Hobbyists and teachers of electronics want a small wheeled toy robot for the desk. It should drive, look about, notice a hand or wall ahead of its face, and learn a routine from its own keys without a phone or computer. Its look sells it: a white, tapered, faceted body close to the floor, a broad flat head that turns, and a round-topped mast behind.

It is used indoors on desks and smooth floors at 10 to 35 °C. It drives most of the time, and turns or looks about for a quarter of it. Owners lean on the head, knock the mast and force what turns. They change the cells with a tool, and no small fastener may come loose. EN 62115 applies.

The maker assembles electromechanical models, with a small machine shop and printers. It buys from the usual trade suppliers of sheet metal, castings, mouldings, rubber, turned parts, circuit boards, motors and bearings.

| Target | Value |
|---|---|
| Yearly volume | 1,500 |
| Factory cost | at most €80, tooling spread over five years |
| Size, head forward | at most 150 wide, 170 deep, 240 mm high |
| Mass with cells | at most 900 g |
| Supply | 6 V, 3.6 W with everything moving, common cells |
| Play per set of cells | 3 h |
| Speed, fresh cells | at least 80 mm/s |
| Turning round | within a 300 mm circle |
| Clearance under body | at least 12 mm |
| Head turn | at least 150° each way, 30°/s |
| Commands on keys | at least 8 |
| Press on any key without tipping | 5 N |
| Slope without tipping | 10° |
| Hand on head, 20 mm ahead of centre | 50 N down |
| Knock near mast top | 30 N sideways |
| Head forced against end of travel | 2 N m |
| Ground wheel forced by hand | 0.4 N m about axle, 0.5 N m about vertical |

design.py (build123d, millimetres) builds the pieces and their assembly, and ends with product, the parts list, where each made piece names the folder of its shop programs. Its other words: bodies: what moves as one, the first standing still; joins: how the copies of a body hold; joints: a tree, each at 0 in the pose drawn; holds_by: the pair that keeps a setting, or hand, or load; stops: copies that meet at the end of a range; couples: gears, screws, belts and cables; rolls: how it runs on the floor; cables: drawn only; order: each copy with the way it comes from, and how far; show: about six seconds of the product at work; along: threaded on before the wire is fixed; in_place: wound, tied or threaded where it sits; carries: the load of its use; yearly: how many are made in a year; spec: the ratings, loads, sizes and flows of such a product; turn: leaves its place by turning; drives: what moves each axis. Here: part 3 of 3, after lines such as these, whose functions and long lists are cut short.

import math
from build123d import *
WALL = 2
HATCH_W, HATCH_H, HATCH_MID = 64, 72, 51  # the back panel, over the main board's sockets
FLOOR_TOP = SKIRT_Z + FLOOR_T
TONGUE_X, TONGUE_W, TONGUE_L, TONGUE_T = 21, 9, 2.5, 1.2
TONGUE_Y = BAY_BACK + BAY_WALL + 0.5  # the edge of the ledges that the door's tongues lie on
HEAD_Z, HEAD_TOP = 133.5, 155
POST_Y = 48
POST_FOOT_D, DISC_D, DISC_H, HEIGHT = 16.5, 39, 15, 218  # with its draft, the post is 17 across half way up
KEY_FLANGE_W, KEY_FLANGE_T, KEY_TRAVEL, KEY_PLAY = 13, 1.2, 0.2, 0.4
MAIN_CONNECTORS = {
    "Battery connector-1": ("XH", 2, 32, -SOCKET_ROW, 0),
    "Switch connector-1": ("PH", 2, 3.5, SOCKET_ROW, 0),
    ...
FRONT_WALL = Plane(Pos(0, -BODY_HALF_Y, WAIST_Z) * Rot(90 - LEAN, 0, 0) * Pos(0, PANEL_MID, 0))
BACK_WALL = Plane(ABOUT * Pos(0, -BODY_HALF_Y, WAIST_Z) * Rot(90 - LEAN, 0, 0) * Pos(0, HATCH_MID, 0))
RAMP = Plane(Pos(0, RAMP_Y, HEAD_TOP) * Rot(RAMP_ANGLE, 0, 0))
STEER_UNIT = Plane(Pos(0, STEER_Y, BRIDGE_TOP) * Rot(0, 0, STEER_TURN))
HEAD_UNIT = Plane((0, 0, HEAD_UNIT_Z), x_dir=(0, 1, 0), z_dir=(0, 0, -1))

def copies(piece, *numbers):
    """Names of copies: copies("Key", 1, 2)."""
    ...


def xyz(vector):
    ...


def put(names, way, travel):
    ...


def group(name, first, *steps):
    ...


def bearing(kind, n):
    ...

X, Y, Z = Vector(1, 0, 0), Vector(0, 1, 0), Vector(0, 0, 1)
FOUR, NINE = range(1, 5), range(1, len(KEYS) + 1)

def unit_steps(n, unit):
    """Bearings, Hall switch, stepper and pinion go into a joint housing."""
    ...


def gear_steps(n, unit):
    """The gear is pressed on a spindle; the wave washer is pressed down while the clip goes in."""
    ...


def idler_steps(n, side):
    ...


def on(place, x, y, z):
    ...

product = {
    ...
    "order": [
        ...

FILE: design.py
        put("Door insert-1", -Z, 12),
        *idler_steps(1, -1),
        *idler_steps(2, 1),
        put("Steel weight-1", Z, 40),
        group("fork", "Fork-1",
              put("Spindle-1", Z, 10),
              {"put": copies("Crown screw", 1, 2), "path": [[0, 0, -9], [30, 0, 0]]},
              put(["Gear motor-1", "Gear motor shaft-1"], -X, 35),
              put(copies("Motor screw", 1, 2), X, 10),
              group("wheel", "Drive hub-1", put(bearing("Wheel", 1), -X, 12), put("Drive tyre-1", -X, 15)),
              put("@wheel", X, 30),
              put("Hub screw-1", Y, 30)),
        group("steering unit", "Joint housing-1", *unit_steps(1, STEER_UNIT)),
        group("steering", "Steering bridge-1",
              put("@steering unit", Z, 10),
              put(copies("Housing screw", 1, 2, 3), Z, 35),
              put("@fork", -Z, 90),
              *gear_steps(1, STEER_UNIT),
              {"put": ["Motor lead tie-1"], "in_place": "tied"}),
        put("@steering", Z, 95),
        put(copies("Leg screw", *FOUR), -Z, 15),
        group("main board", "Main board-1", put(list(MAIN_CONNECTORS), Z, 10)),
        put("@main board", Z, 40),
        put(copies("Board screw", *FOUR), Z, 20),
        group("head unit", "Joint housing-2", *unit_steps(2, HEAD_UNIT), put("Spindle-2", Z, 35), *gear_steps(2, HEAD_UNIT)),
        group("head", "Head shell-1",
              put(["Sonar transmitter-1", "Sonar receiver-1"], -Z, 25),
              group("post", "Post-1", put("Post cap-1", Z, 10)),
              put("@post", Z, 10),
              put("Post screw-1", -Z, 30)),
        group("head board", "Head board-1",
              *[put([f"Key switch-{n}", f"Key switch plunger-{n}"], RAMP.z_dir, 8) for n in NINE],
              put(["Head connector-1", *copies("Sonar connector", 1, 2)], -RAMP.z_dir, 10)),
        group("deck", "Keypad deck-1",
              put(copies("Key", *NINE), -RAMP.z_dir, 15),
              put("@head board", -RAMP.z_dir, 20),
              put(copies("Head board screw", *FOUR), -RAMP.z_dir, 15),
              put("Power switch-1", Z, 22)),
        # The shell is finished with its head and wired from below; its four leads end just inside the back opening while it is lowered
        group("shell", "Body shell-1",
              put(copies("Panel insert", 1, 2), BACK_WALL.z_dir, 12),
              put("Front panel-1", FRONT_WALL.z_dir, 15),
              put("@head unit", -Z, 125),
              put(copies("Housing screw", 4, 5, 6), -Z, 115),
              put("@head", Z, 15),
              put("Neck plate-1", Z, 30),
              put(copies("Neck screw", 1, 2), Z, 35),
              {"put": ["Neck lead tie-1"], "in_place": "tied"},
              put("@deck", Z, 20),
              put(copies("Deck screw", *FOUR), Z, 15)),
        put("@shell", Z, 105),
        put(copies("Skirt screw", *FOUR), -Z, 90),
        # They are plugged in through that opening, and unplugged there before the shell is lifted
        {"put": ["Back panel-1"], "turn": {"at": xyz(on(BACK_WALL.location, 0, -HATCH_H / 2, -WALL / 2)), "axis": xyz(-X), "angle": 6},
         "path": [xyz(on(Rot(-6, 0, 0), *BACK_WALL.y_dir) * 3.5), xyz(BACK_WALL.z_dir * 15)]},
        put(copies("Panel screw", 1, 2), BACK_WALL.z_dir, 15),
        group("pack", "Cell holder-1", put(copies("Cell", 1, 2), -Y, 20), put(copies("Cell", 3, 4), Y, 20)),
        put("@pack", -Z, 40),
        # The door's screw threads itself into the retaining washer at the first closing, and from then on stays in the door
        put("Door washer-1", -Z, 12),
        {"put": ["Battery door-1"], "turn": {"at": [0, TONGUE_Y, FLOOR_TOP - TONGUE_T], "axis": xyz(X), "angle": 8}, "path": [[0, -3.5, -0.5], [0, 0, -12]]},
        put("Door screw-1", -Z, 12),
    ],
    "show": [
        {"move": {"key 5": -KEY_TRAVEL}, "seconds": 0.3},
        {"move": {"key 5": 0, "drive wheel": 300}, "seconds": 1.5},
        {"move": {"head turn": 90, "steering": 90}, "seconds": 2.5},
        {"move": {"head turn": 0, "steering": 0}, "seconds": 2.5},
        {"move": {"drive wheel": 0}, "seconds": 1.5},
    ],
    # A finger presses the key that lies furthest out, or the rocker switch
    "carries": [{"on": ["Key-3"], "newtons": 5}, {"on": ["Power switch-1"], "newtons": 11}],
    "spec": {"grams": 770, "size": [130, None, HEIGHT], "volts": 6, "watts": 3.6, "run_hours": 3,
             # A hand leans on the head, knocks the post, twists the head or the fork against its stop, or holds the wheel
             "loads": [{"on": "Head shell-1", "newtons": 50, "way": xyz(-Z), "at": [0, -20, HEAD_TOP]},
                       {"on": "Post-1", "newtons": 30, "way": xyz(X), "at": [0, POST_Y, HEIGHT - DISC_H / 2]},
                       {"joint": "head turn", "newton_metres": 2}, {"joint": "steering", "newton_metres": 0.5},
                       {"joint": "drive wheel", "newton_metres": 0.4}]},
}
